Kick-off: desktop automatic screwdriving machine

Contract assemblers who build small electronic housings still drive screws by hand. They want a bench machine that takes loose screws and drives them while the operator loads the next parts. They run the machines themselves, two shifts a day, and pay for every repair. Wearing parts must therefore change in a quarter of an hour with ordinary hand tools, and motors, guides and valves must be stock items.

What it must do:
- Give the operator two loading places, one free while the other is worked. Each carries 5 kg and has a screw field of 120 x 200 mm.
- Start with housings of 60 x 80 mm, up to 40 mm high, two at each place, held against the driving torque.
- Drive M3 x 8 pan head screws with a PH1 recess, at 0.3 to 1.0 N m, one every 3 s. Position must repeat within 0.1 mm.
- Hold 3,000 screws.
- Carry 3 kg of extra tooling, such as a camera, on the driving head. The head must not drop when power fails.
- Cut the power of every drive with one emergency stop.

Where it stands: on a bench area 1,350 mm wide and 900 mm deep, with everything that belongs to it. The room is dry and indoors. Supply is 220 V single phase, 400 W, and shop air at 6 bar. Two people must be able to lift it all, so 80 kg at most.

We plan 120 machines a year. The selling price should be near €9,000, which allows about €4,500 for parts and labour.

We are a general machine builder with cutting, machining, fabrication, finishing, electrical and assembly departments. Outside firms supply castings, mouldings, profiles, rubber, springs, heat treatment, plating and circuit boards.

The designer's answer:

**What three seconds a screw demands**

An M3 x 8 screw needs 8 / 0.5 = 16 turns, or 0.96 s at 1,000 rpm. A short move takes about 0.3 s. Lowering and lifting the head takes about 0.4 s, and sending the bit down and back another 0.4 s. That makes about 2.1 s, so little time is left for fetching screws.

A head that picks screws from a fixed point near the right-hand end of its travel would cross about 350 mm each way to serve the left station. At 500 mm/s that is 1.4 s instead of 0.3 s, and the total becomes 3.2 s. I therefore blow each screw through a hose to the nose while the head is moving.

**Two tables under one bridge**

A turntable would also free one fixture for loading, but it needs an indexing drive and still needs front-to-back travel under the head. Two shuttle tables give both functions with two identical axes. A fixed bridge carries X, Z and the screwdriver across them.

The strokes are 500 mm in X, 300 mm in Y and 100 mm in Z. The tables are 200 x 180 mm, with their centres 356 mm apart. The raised nose is 99 mm above the table top. A 40 mm housing on the nest's 8 mm floor leaves 51 mm, or about 47 mm below the held screw.

The feeder stands separately on the right, so its vibrator shakes the bridge less and it can be filled at bench height.

**Belts, motors and what they must move**

A 10 mm lead screw would have to turn at 3,000 rpm for 500 mm/s, too fast for a low-cost stepper. A 24-tooth, 3 mm pitch pulley moves 72 mm a turn and needs only 417 rpm, without a reducer. Its pitch radius is 11.46 mm.

- **X:** the 1.9 N m motor holds 1.9 / 0.01146 = 166 N and gives 83 N at speed. Z, head and extra tooling come to about 10 kg, so it accelerates at about 8 m/s².
- **Y:** each 1.2 N m motor gives 52 N at speed. With 5 kg on about 2.5 kg of table and fixture, that is about 7 m/s².
- **Z:** slide, head and 3 kg of tooling weigh 52 N. The motor gives 70 N, which leaves 18 N to accelerate about 5.3 kg at 3.4 m/s². A 1 N m spring-applied brake holds 87 N without power.

Servos throughout would detect lost steps, but the cost aim rules them out. Only Z, which can fall, gets an encoder.

Each belt-driven slide runs on two 12 mm profile rails. Suppose 100 N of Z, head and tooling all hung at the bit, 162 mm ahead of the X carriages. With the rails 66 mm apart, each rail would carry 100 x 162 / 66 = 245 N, or 123 N per carriage, besides 25 N of the weight itself. The guides are rated at 2.84 kN.

**Profiles that earn their dies**

At 120 machines a year, milling long bodies from solid is wasteful. The beam and Z body share one 6063 profile, 104 mm wide, and use about 116 m of it a year. Their covers share another. The rail pads and shoulders are milled afterwards in one set-up, because an extruded surface is not straight enough for rails.

The beam's two outer walls alone, each 4 x 38 mm and 50 mm from the middle, give about 760,000 mm⁴. A 68 N push at mid-span bends them by about 0.01 mm. Twist will add more, as the push acts 162 mm ahead of the carriages; it has to be calculated, then measured.

The base sides, cross members, uprights and sliders are also sawn profiles. The decks, the rear panel and the boxes over the X and Z motors are laser-cut 5052, bent where needed. Tables, head plate and cylinder bracket are milled 6061. The Y modules are only 30 mm high because their motors hang through windows in the deck.

**Holding the housings**

Each table has a milled phenolic nest with two pockets of 70 x 94 mm. Two M5 screws hold it, and two 6 mm dowels in 6.2 mm holes place it to within 0.1 mm each way at the dowels. After a change of nest, the screw positions must therefore be checked. Acetal pushers press the housings against the nest wall. Each twin-rod cylinder has two 10 mm bores and pushes with 94 N at 6 bar. At full stroke the pusher leaves 54 mm, so it reaches a 60 mm housing.

**A nose that catches and releases one screw**

The screw enters at 30 degrees through a 6.5 mm bore. It is about 10.4 mm long, so it cannot turn over on the way. Two sprung jaws hold its head on ramps with about 4 mm of shank exposed. The 4 mm bit comes straight down a 4.4 mm bore and pushes the screw through.

Lowering all of Z for the driving stroke would move the nose with the bit. A separate 12 mm bore air cylinder therefore advances the screwdriver by 50 mm. It gives 113 mm² x 0.6 MPa = 68 N, less than Z's motor holds, so it cannot lift the head. A spring cushions the last 5 mm, and an adjustable screw sets the depth.

The cylinder has no lock, so without air the screwdriver, its slide and the rod, about 7 N in all, would sink up to 50 mm. A return spring on a guide beside the rail therefore pushes the slide up, with 11 N at the top and 17 N at the bottom. That leaves 68 + 7 - 17 = 58 N on the bit. The spring has 42 working turns of 0.9 mm wire and is 200 mm long when free. With the depth stop in its lowest holes, 24 mm further down, it still gives 8 N at the top. The cushion's spring is fitted with 20 N on it, so the return spring cannot close it.

The nose body is 420 stainless and the jaws are O1 tool steel. Both are milled, hardened and ground where they fit or slide. The bought screwdriver has a clutch for 0.1 to 1.2 N m.

**Sorting without jamming**

Screws are poured through a grate, welded into a collar over the filling window. An open window would leave the vanes only 7 mm below the hood's top. The grate's slots are 7.5 mm wide, which lets the 5.6 mm heads through, and the vanes turn 27 mm below it. ISO 13857 asks for 20 mm behind a slot of up to 8 mm. Screws that lie across the bars are brushed through.

Four vanes lift screws from a rolled stainless trough and drop them over a slotted track. Rubber edges run 0.7 mm from the trough. The track's gap is 3.3 mm: the shank hangs through it and the head rides on hardened strips. An air jet clears badly lying screws. A forked slide with 15 mm travel takes one screw to the drop hole, then shuts the hole above it for the air pulse.

The gear motor is limited to 1.9 N m, about 27 N at the rubber edges, and reverses at a jam. Vibrator and escapement share a 4 mm steel bed, so their hand-over is set on the bench and stays set.

**Cables, assembly and repair**

Wires, air tubes and the feed hose rise behind the left upright and cross to the head in a cable chain. The tables' tubes hang in loops beside and behind the base. The power supplies, drivers, controller and safety relay sit on the base tray.

The base is built first, then each axis on the bench. The Y modules go down on dowels. The assembled bridge is lowered on to dowels in the base sides, followed by Z, head, hoses and feeder. For repairs, four screws release the deck lid, which slides out backward once its earth lead is off. One set screw releases the nose, which can stay on its hose, and each jaw's spring pin can be punched straight through.

**Check against the brief**

- **Two loading places:** met; each table has its own drive.
- **Screw field, 120 x 200 mm:** met in travel. The right table has the smaller reach, 142 mm across; front to back the bit covers 300 mm. With the clamps fitted it is missed for low work: below the pushers' tops, 40 mm above the table, only 94 mm across is free in line with them. Before release, such work needs a close-fitting nest of its own, used with the pushers off. Its pocket must be drawn round the buyer's part, which is not yet known. The clamps then leave 142 mm free, of which half the nose's width takes 12 mm.
- **Housings and 5 kg per place:** met by size and drive force. Each pusher resists about 94 N x 29 mm = 2.7 N m of twist. Nothing clamps a housing front to back, where an 80 mm one has 14 mm of room, so the operator must set it against the pocket's end. The pocket's 5.5 mm corner radius would keep a housing with sharper corners from seating on wall and end together, so an 8 mm cutter relieves the corners at the nest wall, 1.2 mm deep. Pushers stand 32 mm above the nest floor, so screws beside them in low housings need care.
- **Torque, 0.3 to 1.0 N m:** met by the clutch, at 0.1 to 1.2 N m. Whether the bit stays in the recess at 1.0 N m must be tested, with the 58 N that the return spring leaves on it.
- **3 s a screw:** to be tested; estimated at 2.1 s.
- **0.1 mm repeatability:** to be tested. A full step of a 200-step motor is 0.36 mm, so this relies on microstepping. The bit also has 0.2 mm of play each way in its bore, which must be made closer unless the buyer counts the 0.1 mm at the axes only.
- **3,000 screws:** to be tested. About 0.9 litre at 0.25 cm³ a screw gives 3,600.
- **3 kg tooling, no drop:** met; Z's brake holds 87 N against 52 N, and once the air is let off the return spring holds the screwdriver up with at least 8 N against 7 N, and with 11 N where the depth stop is now.
- **Emergency stop:** met; the safety relay's three contacts cut the supplies of all twelve drives, and the air is dumped.
- **Bench area:** width met at 1,192 mm, guarding not included. Depth is about 790 mm with the tables near mid-travel; the hose loops must be tested with the tables fully back.
- **220 V, 400 W:** voltage met, power to be tested. The three supplies can deliver 350 + 75 + 60 = 485 W together, before losses. The real draw must be added up, and motor currents lowered if it passes 400 W.
- **Air at 6 bar:** not shown. The forces above take all 6 bar at the cylinders; the drop in regulator and tubes has to be worked out.
- **Two shifts a day:** not shown. Sixteen hours at 3 s a screw make 19,200 strokes, for which the life of screwdriver, cylinders, springs, belts and hose must be established.
- **80 kg:** to be weighed with the guarding, for which 10 kg is left; machine and feeder come to 70 kg.
- **Quarter-hour repairs:** to be tested. The rubber edges, glued to vanes inside the hopper, will be slow. The X belt will be slower still: its clamp's screws lie behind Z, and must move to where a key reaches them with Z in place.
- **Stock items:** met for motors, guides and valves.
- **Cost:** not costed; a parts and labour sum against the €4,500 is still due. Shared profiles, steppers and stock drives serve it.

I accept one weak spot: X stops short of the pendant, so the outer 58 mm of the right table is out of reach. Two I cannot accept. X and Y do not notice lost steps, which would misplace screws unseen; they need closed-loop drives like Z's, or a check at their home switches after each load. And the tables have no guard or light curtain. They and the feeder need a risk assessment before use. Before release, the head and each loading place need guarding that still fits the bench area and leaves one place free to load while the other is worked. The model does not yet include these things needed before release: the close-fitting nest for low work, the guarding, the cure for lost steps, X belt clamp screws within reach and, unless the 0.1 mm counts at the axes only, a closer bore for the bit.

design.py (build123d, millimetres) builds the pieces and their assembly, and ends with product, the parts list, where each made piece names the folder of its shop programs. Part 1 of 5:

FILE: design.py
"""Desktop screwdriving robot: two tables under a fixed bridge, a blown screw feed and a separate feeder."""

import math
from collections import defaultdict
from contextlib import contextmanager

from build123d import *


UP, DOWN, RIGHT, LEFT, BACK, FRONT = (0, 0, 1), (0, 0, -1), (1, 0, 0), (-1, 0, 0), (0, 1, 0), (0, -1, 0)
CUT, ORIGIN = Mode.SUBTRACT, [(0, 0, 0)]
PITCH = {3: 0.5, 4: 0.7, 5: 0.8, 6: 1, 8: 1.25, 10: 1.5}  # metric coarse threads
CLEAR = {3: 3.4, 4: 4.5, 5: 5.5, 6: 6.6, 10: 11}  # ISO 273 clearance holes
HEAD_BORE = {3: 6, 4: 7.6, 5: 9.2}  # counterbores for ISO 4762 heads
SINK = 2.24  # head of an ISO 10642 screw, in diameters
LEAD_IN = 0.5
SHEET, THIN_SHEET, THICK_SHEET, WASHER_T = 2, 1.5, 3, 0.8
CLINCH_HOLE = {3: 4.2, 4: 5.4}  # for self-clinching nuts
DOWEL, DOWEL_L, DOWEL_OUT, PRESS, SLIP = 4, 12, 4.5, -0.02, 0.03  # the dowels that locate one part on the next, and their reamed holes


def pair(half, middle=0):
    return (middle - half, middle + half)


def grid(xs, ys, zs):
    """Every point with one of these x, y and z; each is a number or several."""
    xs, ys, zs = ([v] if isinstance(v, (int, float)) else v for v in (xs, ys, zs))
    return [(x, y, z) for x in xs for y in ys for z in zs]


def at_height(points, z):
    return [(p[0], p[1], z) for p in points]


# Base. Its heights count from its underside.
BASE_W, BASE_D, BASE_H, BASE_Z = 690, 520, 114, 28
SIDE_T, WALL = 30, 3
INNER_W = BASE_W - 2 * SIDE_T
SLOT_Z, SLOT_MOUTH, SLOT_W, SLOT_LIP, SLOT_D = (23, 102), 8.8, 15, 2.5, 9  # T-slots for slot 8 nuts
STRIP_L = 355  # cover strips in the slots
SIDE_PORT_IN, SIDE_PORT_Z = 23.5, (37.5, 87.5)
DECK_T, LID_SCREW_X = 3, 108  # the deck's middle is a lid over the electrics
MEMBER_W, MEMBER_H, MEMBER_WALL, MEMBER_PORT_Y, MEMBER_PORT_Z = 40, 30, 6, 12, 21
DECK_MEMBER_Y, FOOT_MEMBER_Y = (150, 370), (30, 490)
FOOT_X, FOOT_D, FOOT_STUD = (-295, 0, 295), 50, 35
TRAY_SCREW_X, TRAY_FRONT, PANEL_SCREW_Y = (-220, -80, 80, 220), -36, -18
SLOPE_TOP, SLOPE_FOOT, PLINTH = (-19, BASE_H), (-55, 74), (-40, 35)  # y and z of the front panel's corners
SLOPE_WAY = Vector(0, SLOPE_FOOT[1] - SLOPE_TOP[1], SLOPE_TOP[0] - SLOPE_FOOT[0]).normalized()
SLOPE_MIDDLE = ((SLOPE_TOP[0] + SLOPE_FOOT[0]) / 2, (SLOPE_TOP[1] + SLOPE_FOOT[1]) / 2)
CAP_T, LEDGE_W, LEDGE_T, SILL_T = 3, 16, 5, 4
CAP_SCREWS = [(-17, 108), (-5, 88), (-50, 72), (-5, 29), (-35, 5.4)]
BUTTON_X, STOP_X, ROCKER_AT, PLUG_AT = (-175, 140, 190, 302), 235, (-268, PLINTH[0], 20), (273, PLINTH[0], 17)
BUTTON_HOLE, STOP_HOLE, ROCKER_CUT, DSUB_CUT, DSUB_SCREWS = 19.5, 16.5, (28.5, 22), (19.6, 11), 25  # DE-9 cut-out
INLET_AT, FAN_AT, SERIAL_AT, USB_AT = (-270, 62), (0, 70), (110, 70), (155, 70)  # x and z on the rear panel
INLET_CUT, INLET_SCREWS, FAN_SCREWS, USB_HOLE = (27.5, 32), 40, 50, 16.2  # IEC C14 cut-out; 60 mm fan
REAR_GLAND_X, REAR_GLAND_Z, GLAND_HOLE = (-190, -130, 250), 62, 32.2  # M32 glands
WIRE_HOLE, SMALL_BORE, WIRE_HOLE_Z = 20, 15, 62  # wire way from the left upright into the base

# Electrics on the tray: the middle of each unit, then its length, width and height and its screws' pitches
MOTOR_SUPPLY_AT, MOTOR_SUPPLY, MOTOR_SUPPLY_SCREWS = (-180, 400), (215, 115, 30), (150, 50)
LOGIC_SUPPLY_AT, LOGIC_SUPPLY, LOGIC_SUPPLY_SCREWS = (-240, 285), (99, 97, 30), (55, 0)
TOOL_SUPPLY_AT, TOOL_SUPPLY, TOOL_SUPPLY_SCREWS = (-225, 185), (130, 80, 40), (120, 60)
CONTROLLER_AT, CONTROLLER, CONTROLLER_SCREWS = (0, 150), (170, 110, 28), (160, 90)
DRIVER_AT, DRIVER, DRIVER_SCREWS = [(20, 410), (160, 410), (20, 315), (160, 315)], (118, 75.5, 34), (110, 40)
RELAY_AT, RELAY, RELAY_SCREWS = (-120, 300), (112, 45, 40), (102, 30)
TERMINALS_AT, TERMINALS, TERMINALS_SCREWS = (-120, 245), (120, 24, 16), (110, 12)
VALVE_T, VALVE_SCREWS = 18, grid(pair(8), -9, 0)
VALVE_AT = [Location((x, y, 0), turn) for x, y, turn in ((215, 115, 0), (215, 180, 0), (215, 240, 0), (272, 340, 90))]  # the bit, the two tables' clamps, and the dump valve
IO_BOARD_AT, IO_BOARD, IO_BOARD_SCREWS = (30, 241), (130, 60, 1.6), grid(pair(60.5), pair(25.5), 0)
IO_ROW, IO_RIBBON_AT = 24, (50, 0)  # the board's sockets: x along the rear row and along the front row
IO_REAR = {"supply": -50, "fan": -40, "air": -31, "tool": -19, "advance": -6, "left": 4, "right": 14, "feeder": 28}
IO_REEDS, IO_HOMES, IO_BUTTONS = (-52, -44), {"Z": -34, "X": -24, "Y1": -14, "Y2": -4}, (6, 14, 22, 30)
EAR_T, EARTH_LUG_Z, LUG_T = 4, 4, 0.8
TRAY_EARTH, FRONT_EARTH, REAR_EARTH = grid(-302, (420, 395), SHEET), (-40, LEDGE_W / 2, BASE_H - DECK_T - LEDGE_T), (-230, 92)  # earth points
DECK_EARTH, LID_EARTH, SIDE_EARTH_Y, MAINS_CLIP_Y = (290, 506), (-60, 506), 462, (110, 300)
MAINS_CLIP, TUBE_CLIP, CLIP_BAND, CLIP_REACH = 6, 10, 0.8, 13
ROCKER_TABS = grid((0, 10), pair(5.5), 0)

# Bridge
UPRIGHT_T, UPRIGHT_D, UPRIGHT_Y, UPRIGHT_WALL, UPRIGHT_BOLTS = 30, 96, 433, 6, 64
BRIDGE_TOP = 514
UPRIGHT_DOWEL, UPRIGHT_GROOVE = (6, 24, 3.5), 4  # two dowels in each side of the base, and how far they stand out into a groove of the upright
UPRIGHT_FRONT, UPRIGHT_BACK = pair(UPRIGHT_D / 2, UPRIGHT_Y)
UPRIGHT_L = BRIDGE_TOP - CAP_T - BASE_Z
BEAM_Y, BEAM_Z = 437, 462  # the back of the beam, and its middle
BEAM_SCREW_U, BEAM_SCREW_V = 42, (5, 33)
COVER_SCREW_X, COVER_SCREW_U = 369, 23
BOX_D, BOX_POST, BOX_POST_X, BOX_POST_U = 81, 35, 360, 30  # the box behind the beam
BOX_WIRE_AT = (460, 426)  # y and z of the wire way in the left upright
REGULATOR_AT, REGULATOR_NECK, REGULATOR_SCREWS = (-412, 438, 281), 30, grid(0, pair(8), 17)
CHAIN_Y, CHAIN_W, CHAIN_H, CHAIN_WALL, CHAIN_LINK, CHAIN_R = 464, 36, 18, 1.5, 29, 46
CHAIN_START, CHAIN_BEND, CHAIN_END, CHAIN_TAB, CHAIN_SCREWS = -270, 228, 75, 26, (7, 19)
PENDANT_AT, PENDANT_W, PENDANT_GRIP, PENDANT_H, PENDANT_T = (337, 381.8, 396), 108, 85, 208, 30
HOOK_Z, HOOK_RISE, HOOK_L, HOOK_W, HOOK_SCREWS = 398, 40, 26, (44, 20), grid(360, UPRIGHT_FRONT, (380, 300))
HOOK_PLATE = (pair(37, PENDANT_AT[0]), (285, 388))  # backs the pendant's keys
HANDLE_Y, HANDLE_D = -9, 8

# Linear axes. In an axis' own frame x (s) runs toward its motor, y (u) across, and z (v) up from its back.
TEETH, BELT_PITCH, BELT_W = 24, 3, 15  # HTD 3M
PITCH_R = TEETH * BELT_PITCH / (2 * math.pi)
BELT_BACK, BELT_LAND, BELT_TOOTH = round(PITCH_R + 0.8, 2), round(PITCH_R - 0.38, 2), 1.15
MOTOR_S, MOTOR_SCREWS, MOTOR_PILOT, MOTOR_FLANGE, MOTOR_SHAFT = 56.4, 47.14, 38.1, 5, 8  # NEMA 23 flange
RAIL_U, RAIL_W, RAIL_H, RAIL_PITCH, RAIL_SINK, GUIDE_H = 33, 12, 8, 25, 4.5, 13  # 12 mm profile rail
CARRIAGE_L, CARRIAGE_W, CARRIAGE_SCREWS = 34.7, 27, grid(pair(7.5), pair(10), 0)
CHANNEL, PAD_W, PAD_H, SHOULDER = 21, 13, 0.5, (2.5, 1.5)  # half the belt's channel; the milled pads and shoulders for rails and carriages
BUFFER_D, BUFFER_L, BUFFER_V = 10, 10, 14.5  # a buffer lies along its rail, so high above the rail's seat
BLOCK_W, BLOCK_T, BLOCK_TOE, BLOCK_FOOT_T, BLOCK_SCREW_S = 11, 8, 1.5, 4, 5.5  # the block that holds it; toe and screw count from the rail's end
JAW_L, JAW_IN, JAW_U, JAW_TOP, JAW_SCREW_S, FLAG_SCREW_S = 42, 3.1, 7, 8, 7, (12, 18)  # belt clamp
WEDGE, KEEL_U, BELT_SQUEEZE = (1, 4), (-2, 19), 0.2  # the run and rise of the slope that draws the clamp shut
JAW_GROOVE, JAW_GROOVES = 2, [BELT_PITCH * (k + 0.5) for k in range(-7, 7)]  # round grooves for HTD 3M teeth
FLAG_T, SWITCH_GAP, SWITCH_TAIL, SWITCH_SCREWS = 1, 30, 3, grid(8.5, pair(3.5), 0)
FLAG_HALF, FLAG_BLADE = 3.2, (22, 6)  # the flag's blade starts clear of the keel, and on Y rises to the tips of the switch's fork
SWITCH_U = JAW_IN - FLAG_T / 2
FORK_BACK, FORK_W, FORK_GAP, FORK_LOW, FORK_HIGH, FORK_SLACK, JACK_U = 27, 24, 18.1, 12, 13.5, 4, 7
IDLER_W, IDLER_SLEEVE = 17.2, (5.02, 8, 18)  # bore, collars and length
BODY_W, BODY_LIP, BODY_FLOOR, BODY_SEAT, BODY_BELT, END_T = 104, 38, 7, 26, 19, 8  # one profile for the beam and Z
BODY_PORTS = [(u * side, v) for side in (-1, 1) for u, v in ((44.5, 16.5), (34, 9))]
COVER_W, COVER_T, COVER_V, COVER_RIB = 82, 3, 52, 6
SLIDER_W, SLIDER_TOP, LUG_W, LUG_TOP, LUG_U = 114, 48, 10, 57, 52
X_LUG_S, Z_LUG_S, CARRIAGE_PLATE_T = 30, 18.5, 8
Z_FIXING_U, Z_FIXING_Z, Z_DOWEL_Z = 17, 48, 36  # screws and dowels from the Z body into the carriage plate
HEAD_X, Z_MIDDLE, Z_COVER_SCREW_U = -12, 468, 30
Z_BACK = BEAM_Y - LUG_TOP - CARRIAGE_PLATE_T
MOTOR_BOX_D, MOTOR_BOX_H, MOTOR_BOX_SCREW_V, MOTOR_BOX_GROMMET = 70, 104, (-55, -15), (68, -25)
BRACKET_SCREW_U, BRACKET_SCREW_V, BRACKET_END = 25, -48, 114
BRAKE_D, BRAKE_L = 56, 42  # the Z motor's brake and encoder stand out behind its cover
BEAM_DOWEL_V, BEAM_DOWEL_L = BODY_FLOOR / 2, 20
Y_X, Y_W, Y_H, Y_FLOOR, Y_SEAT, Y_BELT, Y_END_T = 178, 122, 30, 3, 7, 12, 4
Y_PORT, Y_COVER_PORT, Y_FIXING_U = (53, 6), (57.3, 26.3), 43.5
Y_FIXING_Y = (8, *DECK_MEMBER_Y)
Y_FIXING_HOLE, Y_DOWEL_SLOT = 4.8, 6  # ISO 273 coarse holes and the rear dowel's slot take up the scatter in the deck members' pitch
Y_PLATE, Y_PLATE_SCREW_S = (60, 100, 8), 18  # the Y motor's plate
SADDLE_TOP, SADDLE_SINK, SADDLE_LUG_U, SADDLE_LUG_W, SADDLE_LUG_V, SADDLE_SCREW_S = 26.5, 3.5, 66, 8, (9, 34), 35
SADDLE_DOWELS = [(side * 12.5, side * SADDLE_LUG_U, SADDLE_LUG_V[1]) for side in (-1, 1)]


class Layout:
    """Where things lie along a linear axis: half its body's length, its motor, the slide's place and travel, and the rails."""

    def __init__(self, half, motor, slide, travel, length, span, rail, floor, seat, belt, jaw=0, home=1, block_ends=(-1, 1)):
        self.half, self.motor, self.slide, self.travel, self.length, self.span, self.rail = half, motor, slide, travel, length, span, rail
        self.floor, self.seat, self.belt, self.jaw, self.home, self.block_ends = floor, seat, belt, jaw, home, block_ends
        self.idler = FORK_BACK + FORK_SLACK - half
        self.middle = sum(travel) / 2
        self.switch = travel[home > 0] + jaw + home * SWITCH_GAP
        self.rail_screws = grid([self.middle + s for s in rail_fixings(rail)], pair(RAIL_U), seat)
        self.blocks = [Location((self.middle + end * rail / 2, u, seat), 90 - 90 * end) for end in block_ends for u in pair(RAIL_U)]
        self.block_screws = grid([self.middle + end * (rail / 2 + BLOCK_SCREW_S) for end in block_ends], pair(RAIL_U), seat)
        self.switch_screws = [(self.switch + home * s, SWITCH_U + u, floor) for s, u, _ in SWITCH_SCREWS]
        self.switch_lead = (self.switch, SWITCH_U, floor)
        self.carriages = grid(pair(span / 2), pair(RAIL_U), seat)
        self.carriage_screws = [(s + a, u + b) for s, u, _ in self.carriages for a, b, _ in CARRIAGE_SCREWS]
        self.jaw_screws = grid(pair(JAW_SCREW_S, jaw), JAW_U, 0)


def rail_holes(length):
    count = int((length - 10) // RAIL_PITCH) + 1
    return [(k - (count - 1) / 2) * RAIL_PITCH for k in range(count)]


def rail_fixings(length):
    """Every second hole of a rail, and its last."""
    return sorted({*rail_holes(length)[::2], rail_holes(length)[-1]})


# X's stroke ends, at its buffers, before the Z body reaches the hung pendant. At the motor's end they sit in the beam's end plate.
X_AXIS = Layout(half=337, motor=306, slide=-HEAD_X, travel=(-220, 280), length=90, span=54, rail=592, floor=BODY_FLOOR, seat=BODY_SEAT, belt=BODY_BELT, jaw=-18, home=-1, block_ends=(-1,))
Z_AXIS = Layout(half=148, motor=114, slide=-4, travel=(-24, 76), length=72, span=36, rail=175, floor=BODY_FLOOR, seat=BODY_SEAT, belt=BODY_BELT, jaw=-23)
Y_AXIS = Layout(half=256, motor=210, slide=-36, travel=(-155, 145), length=100, span=64, rail=405, floor=Y_FLOOR, seat=Y_SEAT, belt=Y_BELT)
Z_TOP = Z_MIDDLE + Z_AXIS.half + END_T
Y_FIXINGS = grid([BASE_D / 2 - y for y in Y_FIXING_Y], pair(Y_FIXING_U), Y_SEAT - PAD_H)
Y_DOWELS = grid([BASE_D / 2 - y for y in DECK_MEMBER_Y], 0, 0)
Y_PLATE_SCREWS = grid(pair(Y_PLATE_SCREW_S), pair(Y_FIXING_U), 0)
MOTOR_HOLES = grid(pair(MOTOR_SCREWS / 2), pair(MOTOR_SCREWS / 2), 0)
Z_FIXINGS = grid(pair(Z_FIXING_Z, BEAM_Z - Z_MIDDLE), pair(Z_FIXING_U), BODY_FLOOR)

# Tables. x counts from a table's middle toward the middle of the machine.
TABLE, TABLE_GRID = (200, 180, 10), grid(range(-30, 71, 25), range(-75, 76, 25), 0)
NEST, NEST_X, NEST_FLOOR, NEST_WALL, NEST_NOTCH, NEST_SCREW_Y, NEST_DOWEL_Y = (82, 220, 26), 45, 8, 6, 18, 50, 62.5
RISER, CLAMP_X, CLAMP_Y, CLAMP_SCREW_Y = (45, 42, 22), -73, 50, 16
CLAMP_BODY, CLAMP_STROKE, CLAMP_PORT_X, CLAMP_PLATE = (48, 42, 19), 20, 14, (25, 31)
PUSHER_PAD, PUSHER_L, PUSHER_H, PUSHER_SCREW_Y = 8, 48, 17, 13
PUSHER_FOOT = (10, RISER[2] + CLAMP_BODY[2] / 2 - NEST_FLOOR - 5)  # its length, and its reach down into the nest

# Head. Its origin is the tip of the nose.
TIP_Z, PLATE_Y, PLATE_T, PLATE_Z = 205, 64, 8, (43, 313)
TIP_Y = Z_BACK - LUG_TOP - PLATE_T - PLATE_Y
PLATE_ROWS = [Z_MIDDLE + Z_AXIS.slide + Z_LUG_S * (1 - 2 * k) - TIP_Z for k in range(5)]
PLATE_DOWELS = [(a + b) / 2 for a, b in zip(PLATE_ROWS, PLATE_ROWS[1:])]
KEY_DEPTH, KEY_PLAY = 1, 0.04  # the rail and the nose holder lie in one groove of the plate, and the carriage in a groove of the slide
GUIDE_PLAY = 0.12  # for the bought rail and carriage: both are pushed to their groove's left wall, so that the two shifts cancel
RAIL_Y = PLATE_Y + KEY_DEPTH
HEAD_RAIL, HEAD_RAIL_Z, HEAD_CARRIAGE_Z, ADVANCE, CUSHION = 165, 180, 240, 50, 5
SLIDE_Y, SLIDE_W, SLIDE_T, SLIDE_Z, SLIDE_LUG_Z, SLIDE_SCREWS = RAIL_Y - GUIDE_H, 30, 7, (212, 259), (228, 238), grid(pair(10), 38, 0)
SLIDE_DOWEL, SLIDE_DOWELS = (3, 10), grid(pair(10), SLIDE_Y - SLIDE_T / 2, SLIDE_Z[0])
ROD_Y, ROD_D, ROD_FLATS, ROD_HEAD_Z, CUSHION_D, CUSHION_WIRE = 37, 6, 10, (258, 278), 10, 1.2
ROD_PLAY, ROD_TAIL, ROD_GUIDE_D, CLIP_D = 0.06, 4, 7.2, 5  # groove for DIN 6799 5
CYLINDER_Z, CYLINDER_BORE, CYLINDER_BARREL, CYLINDER_STROKE, CYLINDER_PORTS, MAGNET_Z = 304, 12, 13.3, 100, (6, 146), 123
REED_Z = (MAGNET_Z - ADVANCE - CUSHION, MAGNET_Z)  # the piston's magnet with the screw at depth and the cushion shut, and with the bit up
BRACKET_T, BRACKET_D, BRACKET_SCREW_X = 8, 10, 20
BRIDGE_Z, BRIDGE_D, BRIDGE_SCREW_X, BRIDGE_ROWS = (135, 145), 14, 14, (140, 128, 116)
RETURN_AT, RETURN_EAR, RETURN_GUIDE, RETURN_COIL = (26, 56), (249, 259), (8, 155), (12, 0.9)  # the spring that holds the screwdriver up without air; its guide also reaches from the bridge's lowest holes
DRIVER_CLAMP_Z, DRIVER_CLAMP_W, NECK_D, PINCH_Y = (200, 212), 40, 28, -20
DRIVER_TOP, NUT_Z, BIT_D, BIT_Z = 407, (167, 198), 4, (45, 185)  # at its stop the bit stands 5 out of the nose
HOLDER_W, HOLDER_Z, HOLDER_T, HOLDER_TOP, HOLDER_SCREW_Z = 18, (45, 54), 10, 87, (63, 78)
NOSE_W, NOSE_CORE, NOSE_FOOT, NOSE_FRONT, NOSE_BACK, SHANK_D, SHANK_PLAY, SHANK_FLAT = 22, 10, 16, -7, 9, 9, 0.02, 3.9
FEED_BORE, BIT_BORE = 6.5, 4.4  # for M3 pan heads
BRANCH_Z, BRANCH_ANGLE, BRANCH_L, BRANCH_W = 20, 30, 22, 11
TUBE_D, TUBE_BORE, TUBE_L, TUBE_SEAT, TUBE_TIP, TUBE_SINK, BARB = 8, 6.4, 26, 8, 7.4, 7, (8.6, 4)
HOSE_D, HOSE_BORE, HOSE_GRIP = 10, 6.5, 11.5  # with this wall the bore stays over 6.2 in the chain's bend
BRANCH_WAY = Vector(0, -math.sin(math.radians(BRANCH_ANGLE)), math.cos(math.radians(BRANCH_ANGLE)))
BRANCH_MOUTH = Vector(0, 0, BRANCH_Z) + BRANCH_WAY * BRANCH_L
NOSE_JAW_T, NOSE_JAW_PIN, NOSE_JAW_TOP, NOSE_SPRING_Z, NOSE_SPRING_X, NOSE_SPRING_D, NOSE_SPRING_WIRE = 7.8, (8, 29), 40, 36.5, (3.5, 9), 4, 0.5
NOSE_JAW_TAPER = (3, 4)  # half the tip's width, and the height of the taper
FUNNEL_R, FUNNEL_MOUTH, FUNNEL_TOP = 3.2, (3.6, 1.2), 15.5  # the mouth is wider than the bore over it
RAMPS, RAMP_ROOT = [(1.55, 1.2), (FUNNEL_R, 5.2)], 1.5  # a square V in each jaw: its flats' distance from the axis at two heights

# Feeder. Its origin is the middle of its front lower edge.
FEEDER_AT, FEEDER_W, FEEDER_D, FEEDER_LOW, FEEDER_HIGH, FEEDER_STEP = (595, 100, 30), 270, 400, 110, 168, 185
FEEDER_FEET, FEEDER_FLANGE, FLANGE_SCREW_X, HOOD_SCREW_X = grid(pair(110), (30, 370), 0), 18, (-80, 0, 80), (-110, -40, 40, 110)
FACE_Y, FACE_SCREW_Y, BACK_SCREW_Y = 2, 13, FEEDER_D - 11
FILL_WINDOW, TRACK_WINDOW, TRACK_WINDOW_TOP = (pair(62), (245, 328)), 22, 154
FILL_COLLAR, FILL_GRATE, FILL_SLOT, FILL_PITCH = 35, 20, (7.5, 75), 10.5  # heights over the hood, and slots that pass a screw but no finger
BOARD_AT, BOARD, BOARD_SCREWS, BOARD_POST = (-84.5, 62.5), (82, 66, 1.6), grid(pair(36.5), pair(28.5), 0), 10
BOARD_ROW, BOARD_SOCKETS = -27, {"supply": -25.5, "motor": -15, "vibro": -7, "gate": 0.5, "blow": 8, "track": 16.5, "pocket": 26}
DISPLAY_AT, DISPLAY_WINDOW, KEYS, KEY_HOLE = (0, 11), (44, 20), grid((-22, 0, 22), -17.5, 0), 11
GAUGE_AT, GAUGE_D, GAUGE_RIM, GAUGE_SCREWS = (90, 38), 40, 57, [(25 * math.cos(math.radians(a)), 25 * math.sin(math.radians(a)), 0) for a in (90, 210, 330)]
FEEDER_GLAND, HOSE_WAY, HOSE_HOLE, HOSE_BEND = (-108, 45), (0, 70), 30, 70  # the hose leaves through the floor
HOPPER_Y, HOPPER_R, HOPPER_Z, HOPPER_TOP, HOPPER_W, HOPPER_FOOT, HOPPER_SCREW_X = (207, 330), 72, 90, 164, 164, 22, 60
HOPPER_SCREW_Y = (HOPPER_Y[0] - 14, HOPPER_Y[1] + 14)
GEAR_BOX, GEAR_END, GEAR_SHAFT, GEAR_FLAT, GEAR_SCREWS = (58, 40, 33), 18, 8, 3, grid((-35, 13), pair(15), 0)  # 58 x 40 worm gear motor
HOUSING_L, HOUSING_SCREWS = 31, [(17.5 * math.cos(math.radians(a)), 17.5 * math.sin(math.radians(a)), 0) for a in (0, 120, 240)]
BEARING, BEARING_SEATS, CIRCLIP = (15, 24, 5), (-2, -13), (14.3, 1)  # two bearings 6802, and a circlip DIN 471 15
SHAFT_D, SHAFT_COLLAR, SHAFT_END, SHAFT_SCREW_Z, SHAFT_FLAT_Y, SHAFT_FITS = 12, 17.5, -29, -24, 5, (-0.03, 0.01)
DISC_GAP, DISC_D, DISC_T, HUB_D, HUB_L, VANES = 1, 142, 6, 28, 9, 4  # no screw gets behind the disc
VANE_R, VANE_L, VANE_T, VANE_LEAD = (46, 64), 100, 10, 18  # the vane's face lies so far ahead of a radius
VANE_SCREWS = grid((50, 60), VANE_LEAD - 6, 0)
WIPER_R, WIPER_T = (56, 69), 3
TRACK_Y, TRACK_Z, TRACK_GAP, TRACK_T, TRACK_SCREWS = (79, 300), (82, 104), 3.3, 3, grid(0, (105, 140, 175), 87.5)
CATCH_Y, CATCH_T, CATCH_SLOPE, CATCH_L, CATCH_SCREWS = (236, 300), 1, 45, 25, grid(0, (248, 288), 87.5)
TONGUE_TOP = TRACK_Z[1] - 11
VIBRATOR_Y, VIBRATOR_TOP, VIBRATOR_SCREWS, CARRIER_T = (90, 190), 64, grid(pair(10.5), (105, 175), 0), 10
BED_T, POST_X, POST_T, POST_FEET = 4, (-57, -21), 14, grid((-51, -27), 85.5, 0)
BED_TOP = SHEET + BED_T
KEEPER_Y, KEEPER_GAP, KEEPER_SENSOR_Y = (81, 200), 2.9, 160
JET_SCREWS, JET_T, JET_TOP, JET_Z, JET_D = grid(pair(11), 0, 124), 10, 132, 109.5, 1.5
GATE_X, GATE_Y, GATE_Z, GATE_POCKET_Y, GATE_STROKE = (-19, 30), (52, 78.5), (80, 91.5, 106.7), 70, 15
GATE_SCREWS, GATE_FIXINGS, GATE_BASE_T, GATE_COVER_T, GATE_WALL = grid((-13, 24), 57, 0), grid((-47, -29), 0, 75), 10, 6, 4
GATE_CHANNEL, GATE_LEDGE, GATE_SLOT, GATE_PLAY, GATE_POCKET = (63, 73.2), 103.6, 3.5, 0.1, (6, 5.8)  # for M3 x 8 pan heads
GATE_ENTRY, SHUTTER_Y, SHUTTER_T, SHUTTER_HOLE, GATE_YOKE = 6.8, 75, 2, 6.8, 9
GATE_SLIDE_X, GATE_ROD, GATE_CYLINDER_X, GATE_AIR_Z, GATE_TUBE_SEAT = -46, (69, 98.5), -64, 87, 4
FEEDER_VALVE_AT = [(80, 112), (-86, 112)]

HOLES = []  # the drilled holes and the threads of the piece that was built last


def facing(at, way, x=None):
    """The place at a point whose z points that way."""
    return Plane(origin=at, z_dir=way, x_dir=x).location


def block(xs, ys, zs, mode=Mode.ADD):
    with Locations((sum(xs) / 2, sum(ys) / 2, sum(zs) / 2)):
        Box(abs(xs[1] - xs[0]), abs(ys[1] - ys[0]), abs(zs[1] - zs[0]), mode=mode)


def rod(d, spots, way, length, mode=Mode.ADD):
    with Locations(*[facing(p, way) for p in spots]):
        Cylinder(d / 2, length, align=(Align.CENTER, Align.CENTER, Align.MIN), mode=mode)


def taper(d0, d1, spots, way, length, mode=Mode.ADD):
    with Locations(*[facing(p, way) for p in spots]):
        Cone(d0 / 2, d1 / 2, length, align=(Align.CENTER, Align.CENTER, Align.MIN), mode=mode)


def along(axis, sketch, span, mode=Mode.ADD):
    """Extrudes a sketch along X (drawn in y and z), Y (drawn in x and z) or Z (drawn in x and y)."""
    plane, way = {"X": (Plane.YZ, RIGHT), "Y": (Plane.XZ, BACK), "Z": (Plane.XY, UP)}[axis]
    extrude(Location(Vector(way) * min(span)) * plane.location * sketch, amount=abs(span[1] - span[0]), dir=way, mode=mode)


def outline(*points):
    """A closed sketch through corners (x, y), or (x, y, radius) where they are rounded."""
    turn = sum(a[0] * b[1] - a[1] * b[0] for a, b in zip(points, points[1:] + points[:1]))
    with BuildSketch() as sketch:
        Polygon(*[p[:2] for p in points[::1 if turn > 0 else -1]], align=None)
        for p in points:
            if len(p) > 2 and p[2]:
                fillet(sketch.vertices().sort_by_distance(p[:2])[0], p[2])
    return sketch.sketch


def mirrored(*half):
    """The outline whose right half runs through these corners."""
    return outline(*half, *[(-p[0], *p[1:]) for p in half[::-1]])


def oblong(xs, ys, r=0):
    return outline((xs[0], ys[0], r), (xs[1], ys[0], r), (xs[1], ys[1], r), (xs[0], ys[1], r))


def folded(points, t=SHEET):
    """The section of sheet that lies on the left of a line through the points, bent at a radius of its thickness."""
    points = [Vector(p) for p in points]
    ways = [(b - a).normalized() for a, b in zip(points, points[1:])]
    sides = [Vector(-w.Y, w.X) for w in ways]
    other = [p + (a + b) * (t / (1 + a.dot(b))) for p, a, b in zip(points, sides[:1] + sides, sides + sides[-1:])]
    radii = [0, *[2 * t if a.cross(b).Z > 0 else t for a, b in zip(ways, ways[1:])], 0]
    return outline(*[(p.X, p.Y, r) for p, r in zip(points, radii)], *[(p.X, p.Y, r and 3 * t - r) for p, r in zip(other, radii)][::-1])


def holes(d, spots, depth, face=UP, **kind):
    """Drilled holes from points on a face. Kinds: blind, fit (reamed), bored (to a shoulder), flat (floor), head (counterbore), sink (countersink)."""
    way = -Vector(face)
    rod(d, spots, way, depth, CUT)
    if "head" in kind:
        rod(kind["head"][0], spots, way, kind["head"][1], CUT)
    if "sink" in kind:
        taper(kind["sink"], d, spots, way, (kind["sink"] - d) / 2, CUT)
    if kind.get("blind") and {"pitch", "fit"} & set(kind) and "bored" not in kind:  # the drill goes deeper than the tap or the reamer
        rod(round(d - kind.get("pitch", 0.2) + 0.001, 1), spots, way, depth + (3 * kind["pitch"] if "pitch" in kind else 0.5), CUT)
    HOLES.extend(dict(at=Vector(p), face=Vector(face), d=d, depth=depth, **kind) for p in spots)


def clearance(m, spots, depth, face=UP, head=0, sunk=False):
    """Holes for screws of thread m, counterbored so deep, or countersunk."""
    kind = {"head": (HEAD_BORE[m], head)} if head else {"sink": round(SINK * m + 0.1, 1)} if sunk else {}
    holes(CLEAR[m], spots, depth, face, **kind)


def clinch_holes(m, spots, face=UP):
    holes(CLINCH_HOLE[m], spots, SHEET, face)


def seat(d, spots, depth, face=UP, **kind):
    """Reamed or bored holes with a lead-in."""
    holes(d, spots, depth, face, fit=True, sink=d + 2 * LEAD_IN, **kind)


def dowel_holes(d, spots, depth, face=UP, blind=False):
    holes(round(d, 2), spots, depth, face, fit=True, sink=round(d + 0.6, 1), blind=blind)


def tapped(m, spots, depth, face=UP, blind=False, pitch=None):
    """Threaded holes; a blind one is drilled three pitches deeper."""
    holes(m, spots, depth, face, pitch=pitch or PITCH[m], blind=blind)


def stud(m, spots, way, length, pitch=None):
    """An outside thread."""
    rod(m, spots, way, length)
    HOLES.extend(dict(at=Vector(p), face=-Vector(way), d=m, depth=length, pitch=pitch or PITCH[m], male=True) for p in spots)


def hexagon(flats, zs, mode=Mode.ADD):
    with BuildSketch() as sketch:
        RegularPolygon(flats / 2, 6, major_radius=False)
    along("Z", sketch.sketch, zs, mode)


def turned(*points):
    """Revolves an outline (radius, z) about Z."""
    revolve(Plane.XZ * outline(*points), Axis.Z)


def corners(at, pitches, z=0):
    return grid(pair(pitches[0] / 2, at[0]), pair(pitches[1] / 2, at[1]), z)


def diagonal(at, pitches, z=0):
    return corners(at, pitches, z)[::3]


def moved(points, by):
    return [tuple(Vector(p) + Vector(by)) for p in points]


# ---------------------------------------------------------------- Base


def side_section():
    """Two T-slots with solid metal behind them, two chambers, and two screw ports for the rear panel."""
    inside = WALL - SIDE_T
    low, high = SLOT_Z[0] + SLOT_W / 2 + WALL, SLOT_Z[1] - SLOT_W / 2 - WALL
    under = SLOT_Z[0] - SLOT_W / 2 - WALL
    with BuildSketch() as section:
        add(oblong((-SIDE_T, 0), (0, BASE_H), 1))
        add(oblong((inside, -WALL), (low, high), 1), mode=CUT)
        add(oblong((inside, -WALL), (WALL, under), 1), mode=CUT)
        for z in SLOT_Z:
            add(oblong((-SLOT_D, -SLOT_LIP), pair(SLOT_W / 2, z), 0.5), mode=CUT)
            add(oblong((-SLOT_D / 2, 1), pair(SLOT_MOUTH / 2, z)), mode=CUT)
        with Locations((-11, BASE_H), (-19, BASE_H)):  # two lines along the top
            Rectangle(1.5, 1.2, mode=CUT)
        with Locations(*[(-SIDE_PORT_IN, z) for z in SIDE_PORT_Z]):
            Circle(4.5)
            Circle(1.65, mode=CUT)
    return section.sketch


def base_side(rear, wire_way):
    with BuildPart() as side:
        along("X", side_section(), pair(BASE_D / 2))
        for members, z in zip((FOOT_MEMBER_Y, DECK_MEMBER_Y), SLOT_Z):
            clearance(5, grid([y - BASE_D / 2 + p for y in members for p in pair(MEMBER_PORT_Y)], -SIDE_T, z), SIDE_T - SLOT_D, FRONT)
        tapped(4, grid(rear * BASE_D / 2, -SIDE_PORT_IN, SIDE_PORT_Z), 10, (rear, 0, 0), blind=True)
        d, length, out = UPRIGHT_DOWEL
        holes(d + PRESS, grid(rear * (UPRIGHT_Y - BASE_D / 2), -SLOT_D, SLOT_Z), length - out - SLOT_D, BACK, fit=True, blind=True)
        tapped(4, [(rear * (SIDE_EARTH_Y - BASE_D / 2), -SIDE_T, SLOT_Z[1])], 7, FRONT, blind=True)
        if wire_way:
            holes(WIRE_HOLE, [(UPRIGHT_Y - BASE_D / 2, -SIDE_T, WIRE_HOLE_Z)], SIDE_T, FRONT)
            tapped(4, grid([y - BASE_D / 2 for y in MAINS_CLIP_Y], -SIDE_T, SLOT_Z[0]), 7, FRONT, blind=True)
    return side.part


def make_left_base_side():
    return base_side(1, True)


def make_right_base_side():
    return base_side(-1, False)


def member_section():
    with BuildSketch() as section:
        add(oblong(pair(MEMBER_W / 2), (0, MEMBER_H), 1))
        add(oblong(pair(MEMBER_W / 2 - 4), (MEMBER_WALL, MEMBER_H - MEMBER_WALL), 1), mode=CUT)
        with Locations(*[(y, MEMBER_PORT_Z) for y in pair(MEMBER_PORT_Y)]):
            Circle(5)
            Circle(2.1, mode=CUT)
    return section.sketch


def member_bar():
    along("X", member_section(), pair(INNER_W / 2))
    for end in (-1, 1):
        tapped(5, grid(end * INNER_W / 2, pair(MEMBER_PORT_Y), MEMBER_PORT_Z), 16, (end, 0, 0), blind=True)


def make_deck_member():
    with BuildPart() as member:
        member_bar()
        tapped(4, grid([x + u for x in pair(Y_X) for u in pair(Y_FIXING_U)], 0, MEMBER_H), MEMBER_WALL)
        tapped(3, grid(pair(LID_SCREW_X), 0, MEMBER_H), MEMBER_WALL)
        dowel_holes(DOWEL + PRESS, grid(pair(Y_X), 0, MEMBER_H), MEMBER_WALL)
    return member.part


def make_foot_member():
    with BuildPart() as member:
        member_bar()
        tapped(10, grid(FOOT_X, 0, 0), MEMBER_H, DOWN)
        tapped(4, grid(TRAY_SCREW_X, 0, 0), MEMBER_WALL, DOWN)
    return member.part


def make_tray():
    """The floor of the base, which carries the electrics"""
    with BuildPart() as tray:
        along("Z", oblong(pair(INNER_W / 2 - 0.5), (TRAY_FRONT, BASE_D - 0.5), 2), (0, SHEET))
        clearance(10, grid(FOOT_X, FOOT_MEMBER_Y, SHEET), SHEET)
        clearance(4, grid(TRAY_SCREW_X, (PANEL_SCREW_Y, *FOOT_MEMBER_Y), SHEET), SHEET)
        clearance(4, corners(MOTOR_SUPPLY_AT, MOTOR_SUPPLY_SCREWS, SHEET) + TRAY_EARTH, SHEET)
        clearance(3, diagonal(LOGIC_SUPPLY_AT, LOGIC_SUPPLY_SCREWS, SHEET) + moved(IO_BOARD_SCREWS, (*IO_BOARD_AT, SHEET)), SHEET)
        clinch_holes(4, at_height(tray_screws(), SHEET))
        clinch_holes(3, valve_screws(VALVE_AT, SHEET))
        with BuildSketch():  # air inlet
            with Locations((0, 72)):
                with GridLocations(10, 0, 21, 1):
                    SlotOverall(30, 4, rotation=90)
        extrude(amount=SHEET, mode=CUT)
    return tray.part


def tray_screws():
    units = [(TOOL_SUPPLY_AT, TOOL_SUPPLY_SCREWS), (CONTROLLER_AT, CONTROLLER_SCREWS), (RELAY_AT, RELAY_SCREWS), (TERMINALS_AT, TERMINALS_SCREWS)]
    return [p for at, pitches in units + [(at, DRIVER_SCREWS) for at in DRIVER_AT] for p in diagonal(at, pitches, SHEET + EAR_T)]


def valve_screws(places, z):
    return at_height([tuple((Location(place) * Location(p)).position) for place in places for p in VALVE_SCREWS], z)


def make_deck():
    """The right part of the deck; turned over, it is the left. Its seam lies along the foot of the Y module."""
    motor_y = BASE_D / 2 - Y_AXIS.motor
    with BuildPart() as deck:
        along("Z", oblong((Y_X - Y_W / 2, INNER_W / 2 - 0.3), (0.3, BASE_D - 0.3), 1), (0, DECK_T))
        along("Z", oblong(pair(Y_PLATE[1] / 2 + 1, Y_X), (motor_y - Y_PLATE[0] / 2 - 1, motor_y + Y_PLATE[0] / 2 + 18), 2), (0, DECK_T), CUT)
        clearance(4, grid(pair(Y_FIXING_U, Y_X), Y_FIXING_Y, DECK_T) + grid(Y_X, DECK_MEMBER_Y, DECK_T), DECK_T)
        tapped(4, [(*DECK_EARTH, DECK_T)], DECK_T)  # the bare thread earths the deck under its anodising
    return deck.part


def make_deck_lid():
    """Lifts by 8 and slides out backward under the tables, to reach the electrics."""
    with BuildPart() as lid:
        along("Z", oblong(pair(Y_X - Y_W / 2 - 0.4), (0.3, BASE_D - 0.3), 1), (0, DECK_T))
        clearance(3, grid(pair(LID_SCREW_X), DECK_MEMBER_Y, DECK_T), DECK_T, sunk=True)
        tapped(4, [(*LID_EARTH, DECK_T)], DECK_T)
    return lid.part


def front_section():
    """A sloping face over a recessed plinth, open behind, with a ledge for the deck and bosses for the caps' screws."""
    deck, (plinth_y, plinth_z), (foot_y, foot_z) = BASE_H - DECK_T, PLINTH, SLOPE_FOOT
    inner = Vector(0, *SLOPE_TOP) - SLOPE_WAY * WALL
    slope_y = lambda z: inner.Y + (z - inner.Z) * SLOPE_WAY.Z / -SLOPE_WAY.Y
    slope_z = inner.Z + (foot_y + WALL - inner.Y) * -SLOPE_WAY.Y / SLOPE_WAY.Z
    upper, lower = CAP_SCREWS[1][1], CAP_SCREWS[3][1]
    with BuildSketch() as section:
        add(outline((0, BASE_H), (*SLOPE_TOP, 2), (*SLOPE_FOOT, 2), (foot_y, plinth_z, 1), PLINTH, (plinth_y, 0, 0.5), (plinth_y + WALL, 0), (plinth_y + WALL, SHEET), (0, SHEET),
                    (0, lower), (-WALL, lower), (-WALL, SHEET + SILL_T), (plinth_y + WALL, SHEET + SILL_T), (plinth_y + WALL, plinth_z + WALL), (foot_y + WALL, plinth_z + WALL),
                    (foot_y + WALL, slope_z), (slope_y(deck), deck), (-WALL, deck), (-WALL, upper), (0, upper), (0, deck - LEDGE_T), (LEDGE_W, deck - LEDGE_T), (LEDGE_W, deck), (0, deck)))
        with Locations(*CAP_SCREWS):
            Circle(3.4)
    return section.sketch


def make_front_panel():
    half = BASE_W / 2 - CAP_T
    with BuildPart() as panel:
        along("X", front_section(), pair(half))
        for end in (-1, 1):
            block((end * (INNER_W / 2 - 1), end * half), (0, LEDGE_W), (BASE_H - DECK_T - LEDGE_T, BASE_H - DECK_T), CUT)  # the ledge lies between the sides
            tapped(3, [(end * half, y, z) for y, z in CAP_SCREWS], 7, (end, 0, 0), blind=True)
        holes(BUTTON_HOLE, grid(BUTTON_X, *SLOPE_MIDDLE), WALL + 0.1, SLOPE_WAY)
        holes(STOP_HOLE, grid(STOP_X, *SLOPE_MIDDLE), WALL + 0.1, SLOPE_WAY)
        for (x, y, z), (w, h) in ((ROCKER_AT, ROCKER_CUT), (PLUG_AT, DSUB_CUT)):
            along("Y", oblong(pair(w / 2, x), pair(h / 2, z), 2), (y, y + WALL), CUT)
        along("Y", oblong(pair(18, ROCKER_AT[0] + 5), (SHEET + SILL_T, 60), 6.5), (-9, 0), CUT)  # a way through the rib for the switch's leads
        tapped(3, grid(pair(DSUB_SCREWS / 2, PLUG_AT[0]), *PLUG_AT[1:]), WALL, FRONT)
        tapped(4, grid([x + u for x in pair(Y_X) for u in pair(Y_FIXING_U)], Y_FIXING_Y[0], BASE_H - DECK_T), LEDGE_T)
        tapped(4, grid(TRAY_SCREW_X, PANEL_SCREW_Y, SHEET), SILL_T, DOWN)
        tapped(4, [FRONT_EARTH], LEDGE_T, DOWN)
    return panel.part


def make_front_cap():
    with BuildPart() as cap:
        along("X", outline((0, 0), (0, BASE_H), (*SLOPE_TOP, 2), (*SLOPE_FOOT, 2), (SLOPE_FOOT[0], PLINTH[1], 1), PLINTH, (PLINTH[0], 0, 1)), (0, CAP_T))
        clearance(3, [(0, y, z) for y, z in CAP_SCREWS], CAP_T, LEFT)
    return cap.part


def make_rear_panel():
    """Carries the mains inlet, the fan, the ports and three glands"""
    on = lambda xs, zs: grid(xs, SHEET, zs)
    with BuildPart() as panel:
        along("Y", oblong(pair(BASE_W / 2), (0, BASE_H), 2), (0, SHEET))
        clearance(4, on(pair(BASE_W / 2 - SIDE_PORT_IN), SIDE_PORT_Z), SHEET, BACK)
        tapped(4, on(*REAR_EARTH), SHEET, BACK)  # the bare thread earths the panel under its anodising
        holes(GLAND_HOLE, on(REAR_GLAND_X, REAR_GLAND_Z), SHEET, BACK)
        holes(USB_HOLE, on(*USB_AT), SHEET, BACK)
        for (x, z), (w, h), screws in ((INLET_AT, INLET_CUT, INLET_SCREWS), (SERIAL_AT, DSUB_CUT, DSUB_SCREWS)):
            along("Y", oblong(pair(w / 2, x), pair(h / 2, z), 2), (0, SHEET), CUT)
            holes(3.2, on(pair(screws / 2, x), z), SHEET, BACK)
        clearance(4, on(pair(FAN_SCREWS / 2, FAN_AT[0]), pair(FAN_SCREWS / 2, FAN_AT[1])), SHEET, BACK)
        for k in range(-3, 4):  # fan slots
            along("Y", oblong(pair(min(26, 38 - 7 * abs(k)), FAN_AT[0]), pair(2.2, FAN_AT[1] + 7 * k), 2), (0, SHEET), CUT)
    return panel.part


# ---------------------------------------------------------------- Bridge


def upright_section(side):
    """A box with walls that hold screws, and lines along its inner and outer face. x counts outward from the base."""
    with BuildSketch() as section:
        add(oblong((0, side * UPRIGHT_T), pair(UPRIGHT_D / 2), 1.5))
        add(oblong((side * UPRIGHT_WALL, side * (UPRIGHT_T - UPRIGHT_WALL)), pair(UPRIGHT_D / 2 - UPRIGHT_WALL), 1), mode=CUT)
        with Locations(*[p[:2] for p in grid(0, pair(20), 0)], (side * UPRIGHT_T, 21)):
            Rectangle(1.2, 1.5, mode=CUT)
    return section.sketch


def upright(side):
    outer, out, inward, beam = side * UPRIGHT_T, (side, 0, 0), (-side, 0, 0), BEAM_Z - BASE_Z
    wall = (UPRIGHT_D - UPRIGHT_WALL) / 2
    with BuildPart() as post:
        along("Z", upright_section(side), (0, UPRIGHT_L))
        for m, access, ys, zs in ((6, 11, pair(UPRIGHT_BOLTS / 2), SLOT_Z), (5, 9, [BEAM_Y - v - UPRIGHT_Y for v in BEAM_SCREW_V], pair(BEAM_SCREW_U, beam))):
            clearance(m, grid(0, ys, zs), UPRIGHT_WALL, inward)
            holes(access, grid(outer, ys, zs), UPRIGHT_WALL, out)
        tapped(3, grid(side * (COVER_SCREW_X - BASE_W / 2), -UPRIGHT_D / 2, pair(COVER_SCREW_U, beam)), UPRIGHT_WALL, FRONT)
        tapped(4, grid(side * (BOX_POST_X - BASE_W / 2), UPRIGHT_D / 2, pair(BOX_POST_U, beam)), UPRIGHT_WALL, BACK)
        tapped(3, grid(outer / 2, pair(wall - 0.5), UPRIGHT_L), 7, blind=True)
        r = (UPRIGHT_DOWEL[0] + SLIP) / 2
        along("X", mirrored((r + 1, 0), (r, 4), (r, SLOT_Z[1] + UPRIGHT_DOWEL[0] / 2, r - 0.1)), (0, side * UPRIGHT_GROOVE), CUT)  # its end rests on the upper dowel
        dowel_holes(DOWEL + SLIP, [(0, BEAM_Y - BEAM_DOWEL_V - UPRIGHT_Y, beam)], UPRIGHT_WALL, inward)
        if side < 0:
            holes(WIRE_HOLE, [(0, 0, WIRE_HOLE_Z), (0, BOX_WIRE_AT[0] - UPRIGHT_Y, BOX_WIRE_AT[1] - BASE_Z)], UPRIGHT_WALL, inward)
            tapped(4, moved(REGULATOR_SCREWS, (outer, REGULATOR_AT[1] - UPRIGHT_Y, REGULATOR_AT[2] - BASE_Z)), UPRIGHT_WALL, out)
        else:
            for d, x, face in ((8, 0, inward), (5, outer, out)):  # room for the jack screws' heads, and a way for their key
                holes(d, grid(x, BEAM_Y - BODY_BELT - UPRIGHT_Y, pair(JACK_U, beam)), UPRIGHT_WALL, face)
            tapped(3, moved(HOOK_SCREWS, (-BASE_W / 2, -UPRIGHT_Y, -BASE_Z)), UPRIGHT_WALL, FRONT)
    return post.part


def make_left_upright():
    return upright(-1)


def make_right_upright():
    return upright(1)


def make_upright_cap():
    with BuildPart() as cap:
        along("Z", oblong(pair(UPRIGHT_T / 2), pair(UPRIGHT_D / 2), 1.5), (0, CAP_T))
        clearance(3, grid(0, pair((UPRIGHT_D - UPRIGHT_WALL) / 2 - 0.5), CAP_T), CAP_T, sunk=True)
    return cap.part


def make_beam_box():
    """Closes the beam behind, over the X motor, and carries the cable chain."""
    half, high, past = BASE_W / 2 + UPRIGHT_T, BODY_W / 2, UPRIGHT_BACK - BEAM_Y + 0.5
    relief = 2 * SHEET + 0.5
    with BuildPart() as box:
        along("X", folded([(0.3, -high), (BOX_D, -high), (BOX_D, high), (0.3, high)]), pair(half - relief))
        along("Z", folded([(half, past), (half, BOX_D), (-half, BOX_D), (-half, past)]), pair(high - relief))
        for side in (-1, 1):
            block((side * (BASE_W / 2 - 0.5), side * half), (0, past), pair(high), CUT)
        clearance(4, grid(pair(BOX_POST_X), BOX_D, pair(BOX_POST_U)), SHEET, BACK)
        clinch_holes(4, grid([CHAIN_START - x for x in CHAIN_SCREWS], CHAIN_Y - BEAM_Y, high))
    return box.part


def make_regulator_bracket():
    wall = -BASE_W / 2 - UPRIGHT_T - REGULATOR_AT[0]
    with BuildPart() as bracket:
        along("Y", folded([(-20, 0), (wall, 0), (wall, 27)], THICK_SHEET), pair(20))
        holes(REGULATOR_NECK + 0.5, [(0, 0, THICK_SHEET)], THICK_SHEET)
        clearance(4, moved(REGULATOR_SCREWS, (wall, 0, 0)), THICK_SHEET, RIGHT)
    return bracket.part


def make_pendant_hook():
    """A steep tongue that passes through the pendant's handle, over a plate that the pendant lies against."""
    rise, (root, tip), (xs, zs) = math.radians(HOOK_RISE), HOOK_W, HOOK_PLATE
    reach, plate_top = HOOK_L * math.cos(rise), zs[1] - HOOK_Z
    with BuildPart() as hook:
        along("X", folded([(0, plate_top), (0, 0), (-reach, HOOK_L * math.sin(rise))], THICK_SHEET), pair(root / 2))
        for side in (-1, 1):
            corner = outline((side * root / 2, 8), (side * tip / 2, HOOK_L), (side * root / 2, HOOK_L))
            extrude(Plane(origin=(0, 0, 0), x_dir=LEFT, z_dir=(0, math.sin(rise), math.cos(rise))) * corner, amount=THICK_SHEET, both=True, mode=CUT)
        along("Y", oblong([x - PENDANT_AT[0] for x in xs], (zs[0] - HOOK_Z, plate_top), 3), (-THICK_SHEET, 0))
        clearance(3, moved(HOOK_SCREWS, (-PENDANT_AT[0], -UPRIGHT_FRONT - THICK_SHEET, -HOOK_Z)), THICK_SHEET, FRONT, sunk=True)
    return hook.part


# ---------------------------------------------------------------- Linear axes


def rail_pads(layout, stock):
    """A pad for each rail, and inside it a shoulder that the rail is pushed against."""
    edge, (wide, high) = RAIL_U - RAIL_W / 2, SHOULDER
    for side in (-1, 1):
        add(oblong(pair(PAD_W / 2, side * RAIL_U), (layout.seat - 2 * PAD_H, layout.seat + stock)))
        add(oblong((side * (edge - wide), side * (edge + stock)), (layout.seat - 2 * PAD_H, layout.seat + high)))


def body_section(stock=0):
    """The profile of the beam and of Z: a belt channel between two chambers that carry the rails"""
    half, roof = BODY_W / 2, BODY_SEAT - PAD_H
    with BuildSketch() as section:
        add(mirrored((half, 0, 1), (half, BODY_LIP, 1), (half - 4, BODY_LIP, 1), (half - 4, roof, 0.5), (CHANNEL, roof, 0.5), (CHANNEL, BODY_FLOOR, 0.4)))
        for side in (-1, 1):
            add(oblong((side * (CHANNEL + 5), side * (half - 4)), (BODY_FLOOR, BODY_SEAT - 7), 1), mode=CUT)
        with Locations(*BODY_PORTS):
            Circle(4.5)
            Circle(1.65, mode=CUT)
        with Locations(*[p[:2] for p in grid(pair(half), (12, 25), 0)]):  # lines along the sides
            Rectangle(1.2, 1.2, mode=CUT)
        rail_pads(X_AXIS, stock)
    return section.sketch

def axis_holes(layout):
    tapped(3, layout.rail_screws, 7)
    tapped(4, layout.block_screws, 7)
    tapped(3, layout.switch_screws, layout.floor)
    holes(5, [layout.switch_lead], layout.floor)


def axis_body(layout):
    along("X", body_section(), pair(layout.half))
    axis_holes(layout)
    seat(MOTOR_PILOT + 0.1, [(layout.motor, 0, 0)], BODY_FLOOR, DOWN)
    tapped(4, moved(MOTOR_HOLES, (layout.motor, 0, 0)), 6.2, DOWN, blind=True)
    for end in (-1, 1):
        tapped(4, [(end * layout.half, u, v) for u, v in BODY_PORTS], 9, (end, 0, 0), blind=True)


def make_beam():
    with BuildPart() as beam:
        axis_body(X_AXIS)
        for end in (-1, 1):
            dowel_holes(DOWEL + SLIP, [(end * X_AXIS.half, 0, BEAM_DOWEL_V)], 7, (end, 0, 0), blind=True)
    return beam.part


def make_z_body():
    with BuildPart() as body:
        axis_body(Z_AXIS)
        clearance(4, Z_FIXINGS, BODY_FLOOR)
        dowel_holes(DOWEL + SLIP, grid(pair(Z_DOWEL_Z, BEAM_Z - Z_MIDDLE), 0, 0), BODY_FLOOR, DOWN)
    return body.part


def end_plate(shape):
    """A plate on the end of the beam or of Z; it lies on z = 0, with u along x and v along y."""
    along("Z", shape, (0, END_T))
    clearance(4, [(u, v, END_T) for u, v in BODY_PORTS], END_T, head=4.3)


def make_beam_end_plate():
    with BuildPart() as plate:
        end_plate(oblong(pair(BODY_W / 2), (0, COVER_V), 1))
        tapped(5, grid(pair(BEAM_SCREW_U), BEAM_SCREW_V, END_T), END_T)
        dowel_holes(DOWEL + PRESS, [(0, BEAM_DOWEL_V, END_T)], END_T)
        clearance(4, grid(pair(JACK_U), BODY_BELT, END_T), END_T)
        tapped(4, grid(pair(RAIL_U), BODY_SEAT + BUFFER_V, 0), END_T, DOWN)  # for the buffers
    return plate.part


def make_z_bottom_plate():
    with BuildPart() as plate:
        end_plate(oblong(pair(BODY_W / 2), (0, COVER_V), 2))
        clearance(4, grid(pair(JACK_U), BODY_BELT, END_T), END_T)
        tapped(3, grid(pair(Z_COVER_SCREW_U), COVER_V, END_T / 2), 7, BACK, blind=True)
    return plate.part


def make_z_top_plate():
    """Closes the Z body and roofs the motor behind it."""
    half, inner = BODY_W / 2, BODY_W / 2 - SHEET
    with BuildPart() as plate:
        end_plate(mirrored((inner, SHEET - MOTOR_BOX_D + 0.3, 3), (inner, 0), (half, 6), (half, COVER_V, 2)))
        tapped(3, grid(pair(Z_COVER_SCREW_U), COVER_V, END_T / 2), 7, BACK, blind=True)
        tapped(4, grid(pair(BRACKET_SCREW_U), BRACKET_SCREW_V, END_T), END_T)
        for side in (-1, 1):
            tapped(3, grid(side * inner, MOTOR_BOX_SCREW_V, END_T / 2), 7, (side, 0, 0), blind=True)
    return plate.part


def cover_section():
    with BuildSketch() as section:
        add(oblong(pair(COVER_W / 2), (0, COVER_T), 1))
        with Locations((0, COVER_T)):
            with GridLocations(COVER_RIB, 0, 7, 1):  # fine ribbing
                Rectangle(1.2, 0.6, mode=CUT)
    return section.sketch


def axis_cover(half, screw_s, screw_u):
    with BuildPart() as cover:
        along("X", cover_section(), pair(half))
        clearance(3, grid(pair(screw_s), pair(screw_u), COVER_T), COVER_T, sunk=True)
    return cover.part


def make_beam_cover():
    return axis_cover(BASE_W / 2 + UPRIGHT_T, COVER_SCREW_X, COVER_SCREW_U)


def make_z_cover():
    return axis_cover(Z_AXIS.half + END_T, Z_AXIS.half + END_T / 2, Z_COVER_SCREW_U)


def carriage_pads(under, stock):
    """Milled pads for the carriages, and a shoulder for those of one side."""
    edge, (wide, high) = CARRIAGE_W / 2 - RAIL_U, SHOULDER
    add(oblong((edge - stock, edge + wide), (under - high, under + 1)))
    if stock:
        for u in pair(RAIL_U):
            add(oblong(pair(CARRIAGE_W / 2 - 1, u), (under - stock, under + 1)))


def keel(belt, under):
    """The fixed half of the belt clamp: a rib behind the belt, and a sloping one that wedges the jaw against it"""
    (inner, outer), (run, rise), top, rib = KEEL_U, WEDGE, belt + JAW_TOP, BELT_BACK - BELT_SQUEEZE
    add(outline((inner, under + 1), (inner, top - rise, 0.5), (JAW_IN, top - rise, 0.3), (JAW_IN + run, top), (rib, top), (rib, belt - BELT_W / 2, 0.5), (outer, belt - BELT_W / 2, 1), (outer, under + 1)))


def shorten_keel(layout):
    """So that it clears the pulley and the idler."""
    for end in (-1, 1):
        block((layout.jaw + end * (JAW_L / 2 - 1), end * layout.length), (KEEL_U[0] - 1, CHANNEL), (0, layout.seat + GUIDE_H), CUT)


def slider_section(stock=0):
    """A plate on the carriages, with a keel for the belt clamp and two lugs that reach round the cover."""
    half, under = SLIDER_W / 2, BODY_SEAT + GUIDE_H
    with BuildSketch() as section:
        add(mirrored((half, under, 1), (half, LUG_TOP + stock), (half - LUG_W, LUG_TOP + stock), (half - LUG_W, SLIDER_TOP, 0.5)))
        keel(BODY_BELT, under)
        carriage_pads(under, stock)
    return section.sketch


def slider(layout, lug_s):
    along("X", slider_section(), pair(layout.length / 2))
    shorten_keel(layout)
    clearance(3, at_height(layout.carriage_screws, SLIDER_TOP), SLIDER_TOP - BODY_SEAT - GUIDE_H, head=4)
    clearance(3, at_height(layout.jaw_screws, SLIDER_TOP), SLIDER_TOP - BODY_BELT - JAW_TOP, head=7.5)
    tapped(4, grid(pair(lug_s), pair(LUG_U), LUG_TOP), 9, blind=True)
    dowel_holes(DOWEL + PRESS, grid(0, pair(LUG_U), LUG_TOP), DOWEL_L - DOWEL_OUT, blind=True)


def make_x_slider():
    with BuildPart() as part:
        slider(X_AXIS, X_LUG_S)
    return part.part


def make_z_slider():
    with BuildPart() as part:
        slider(Z_AXIS, Z_LUG_S)
    return part.part
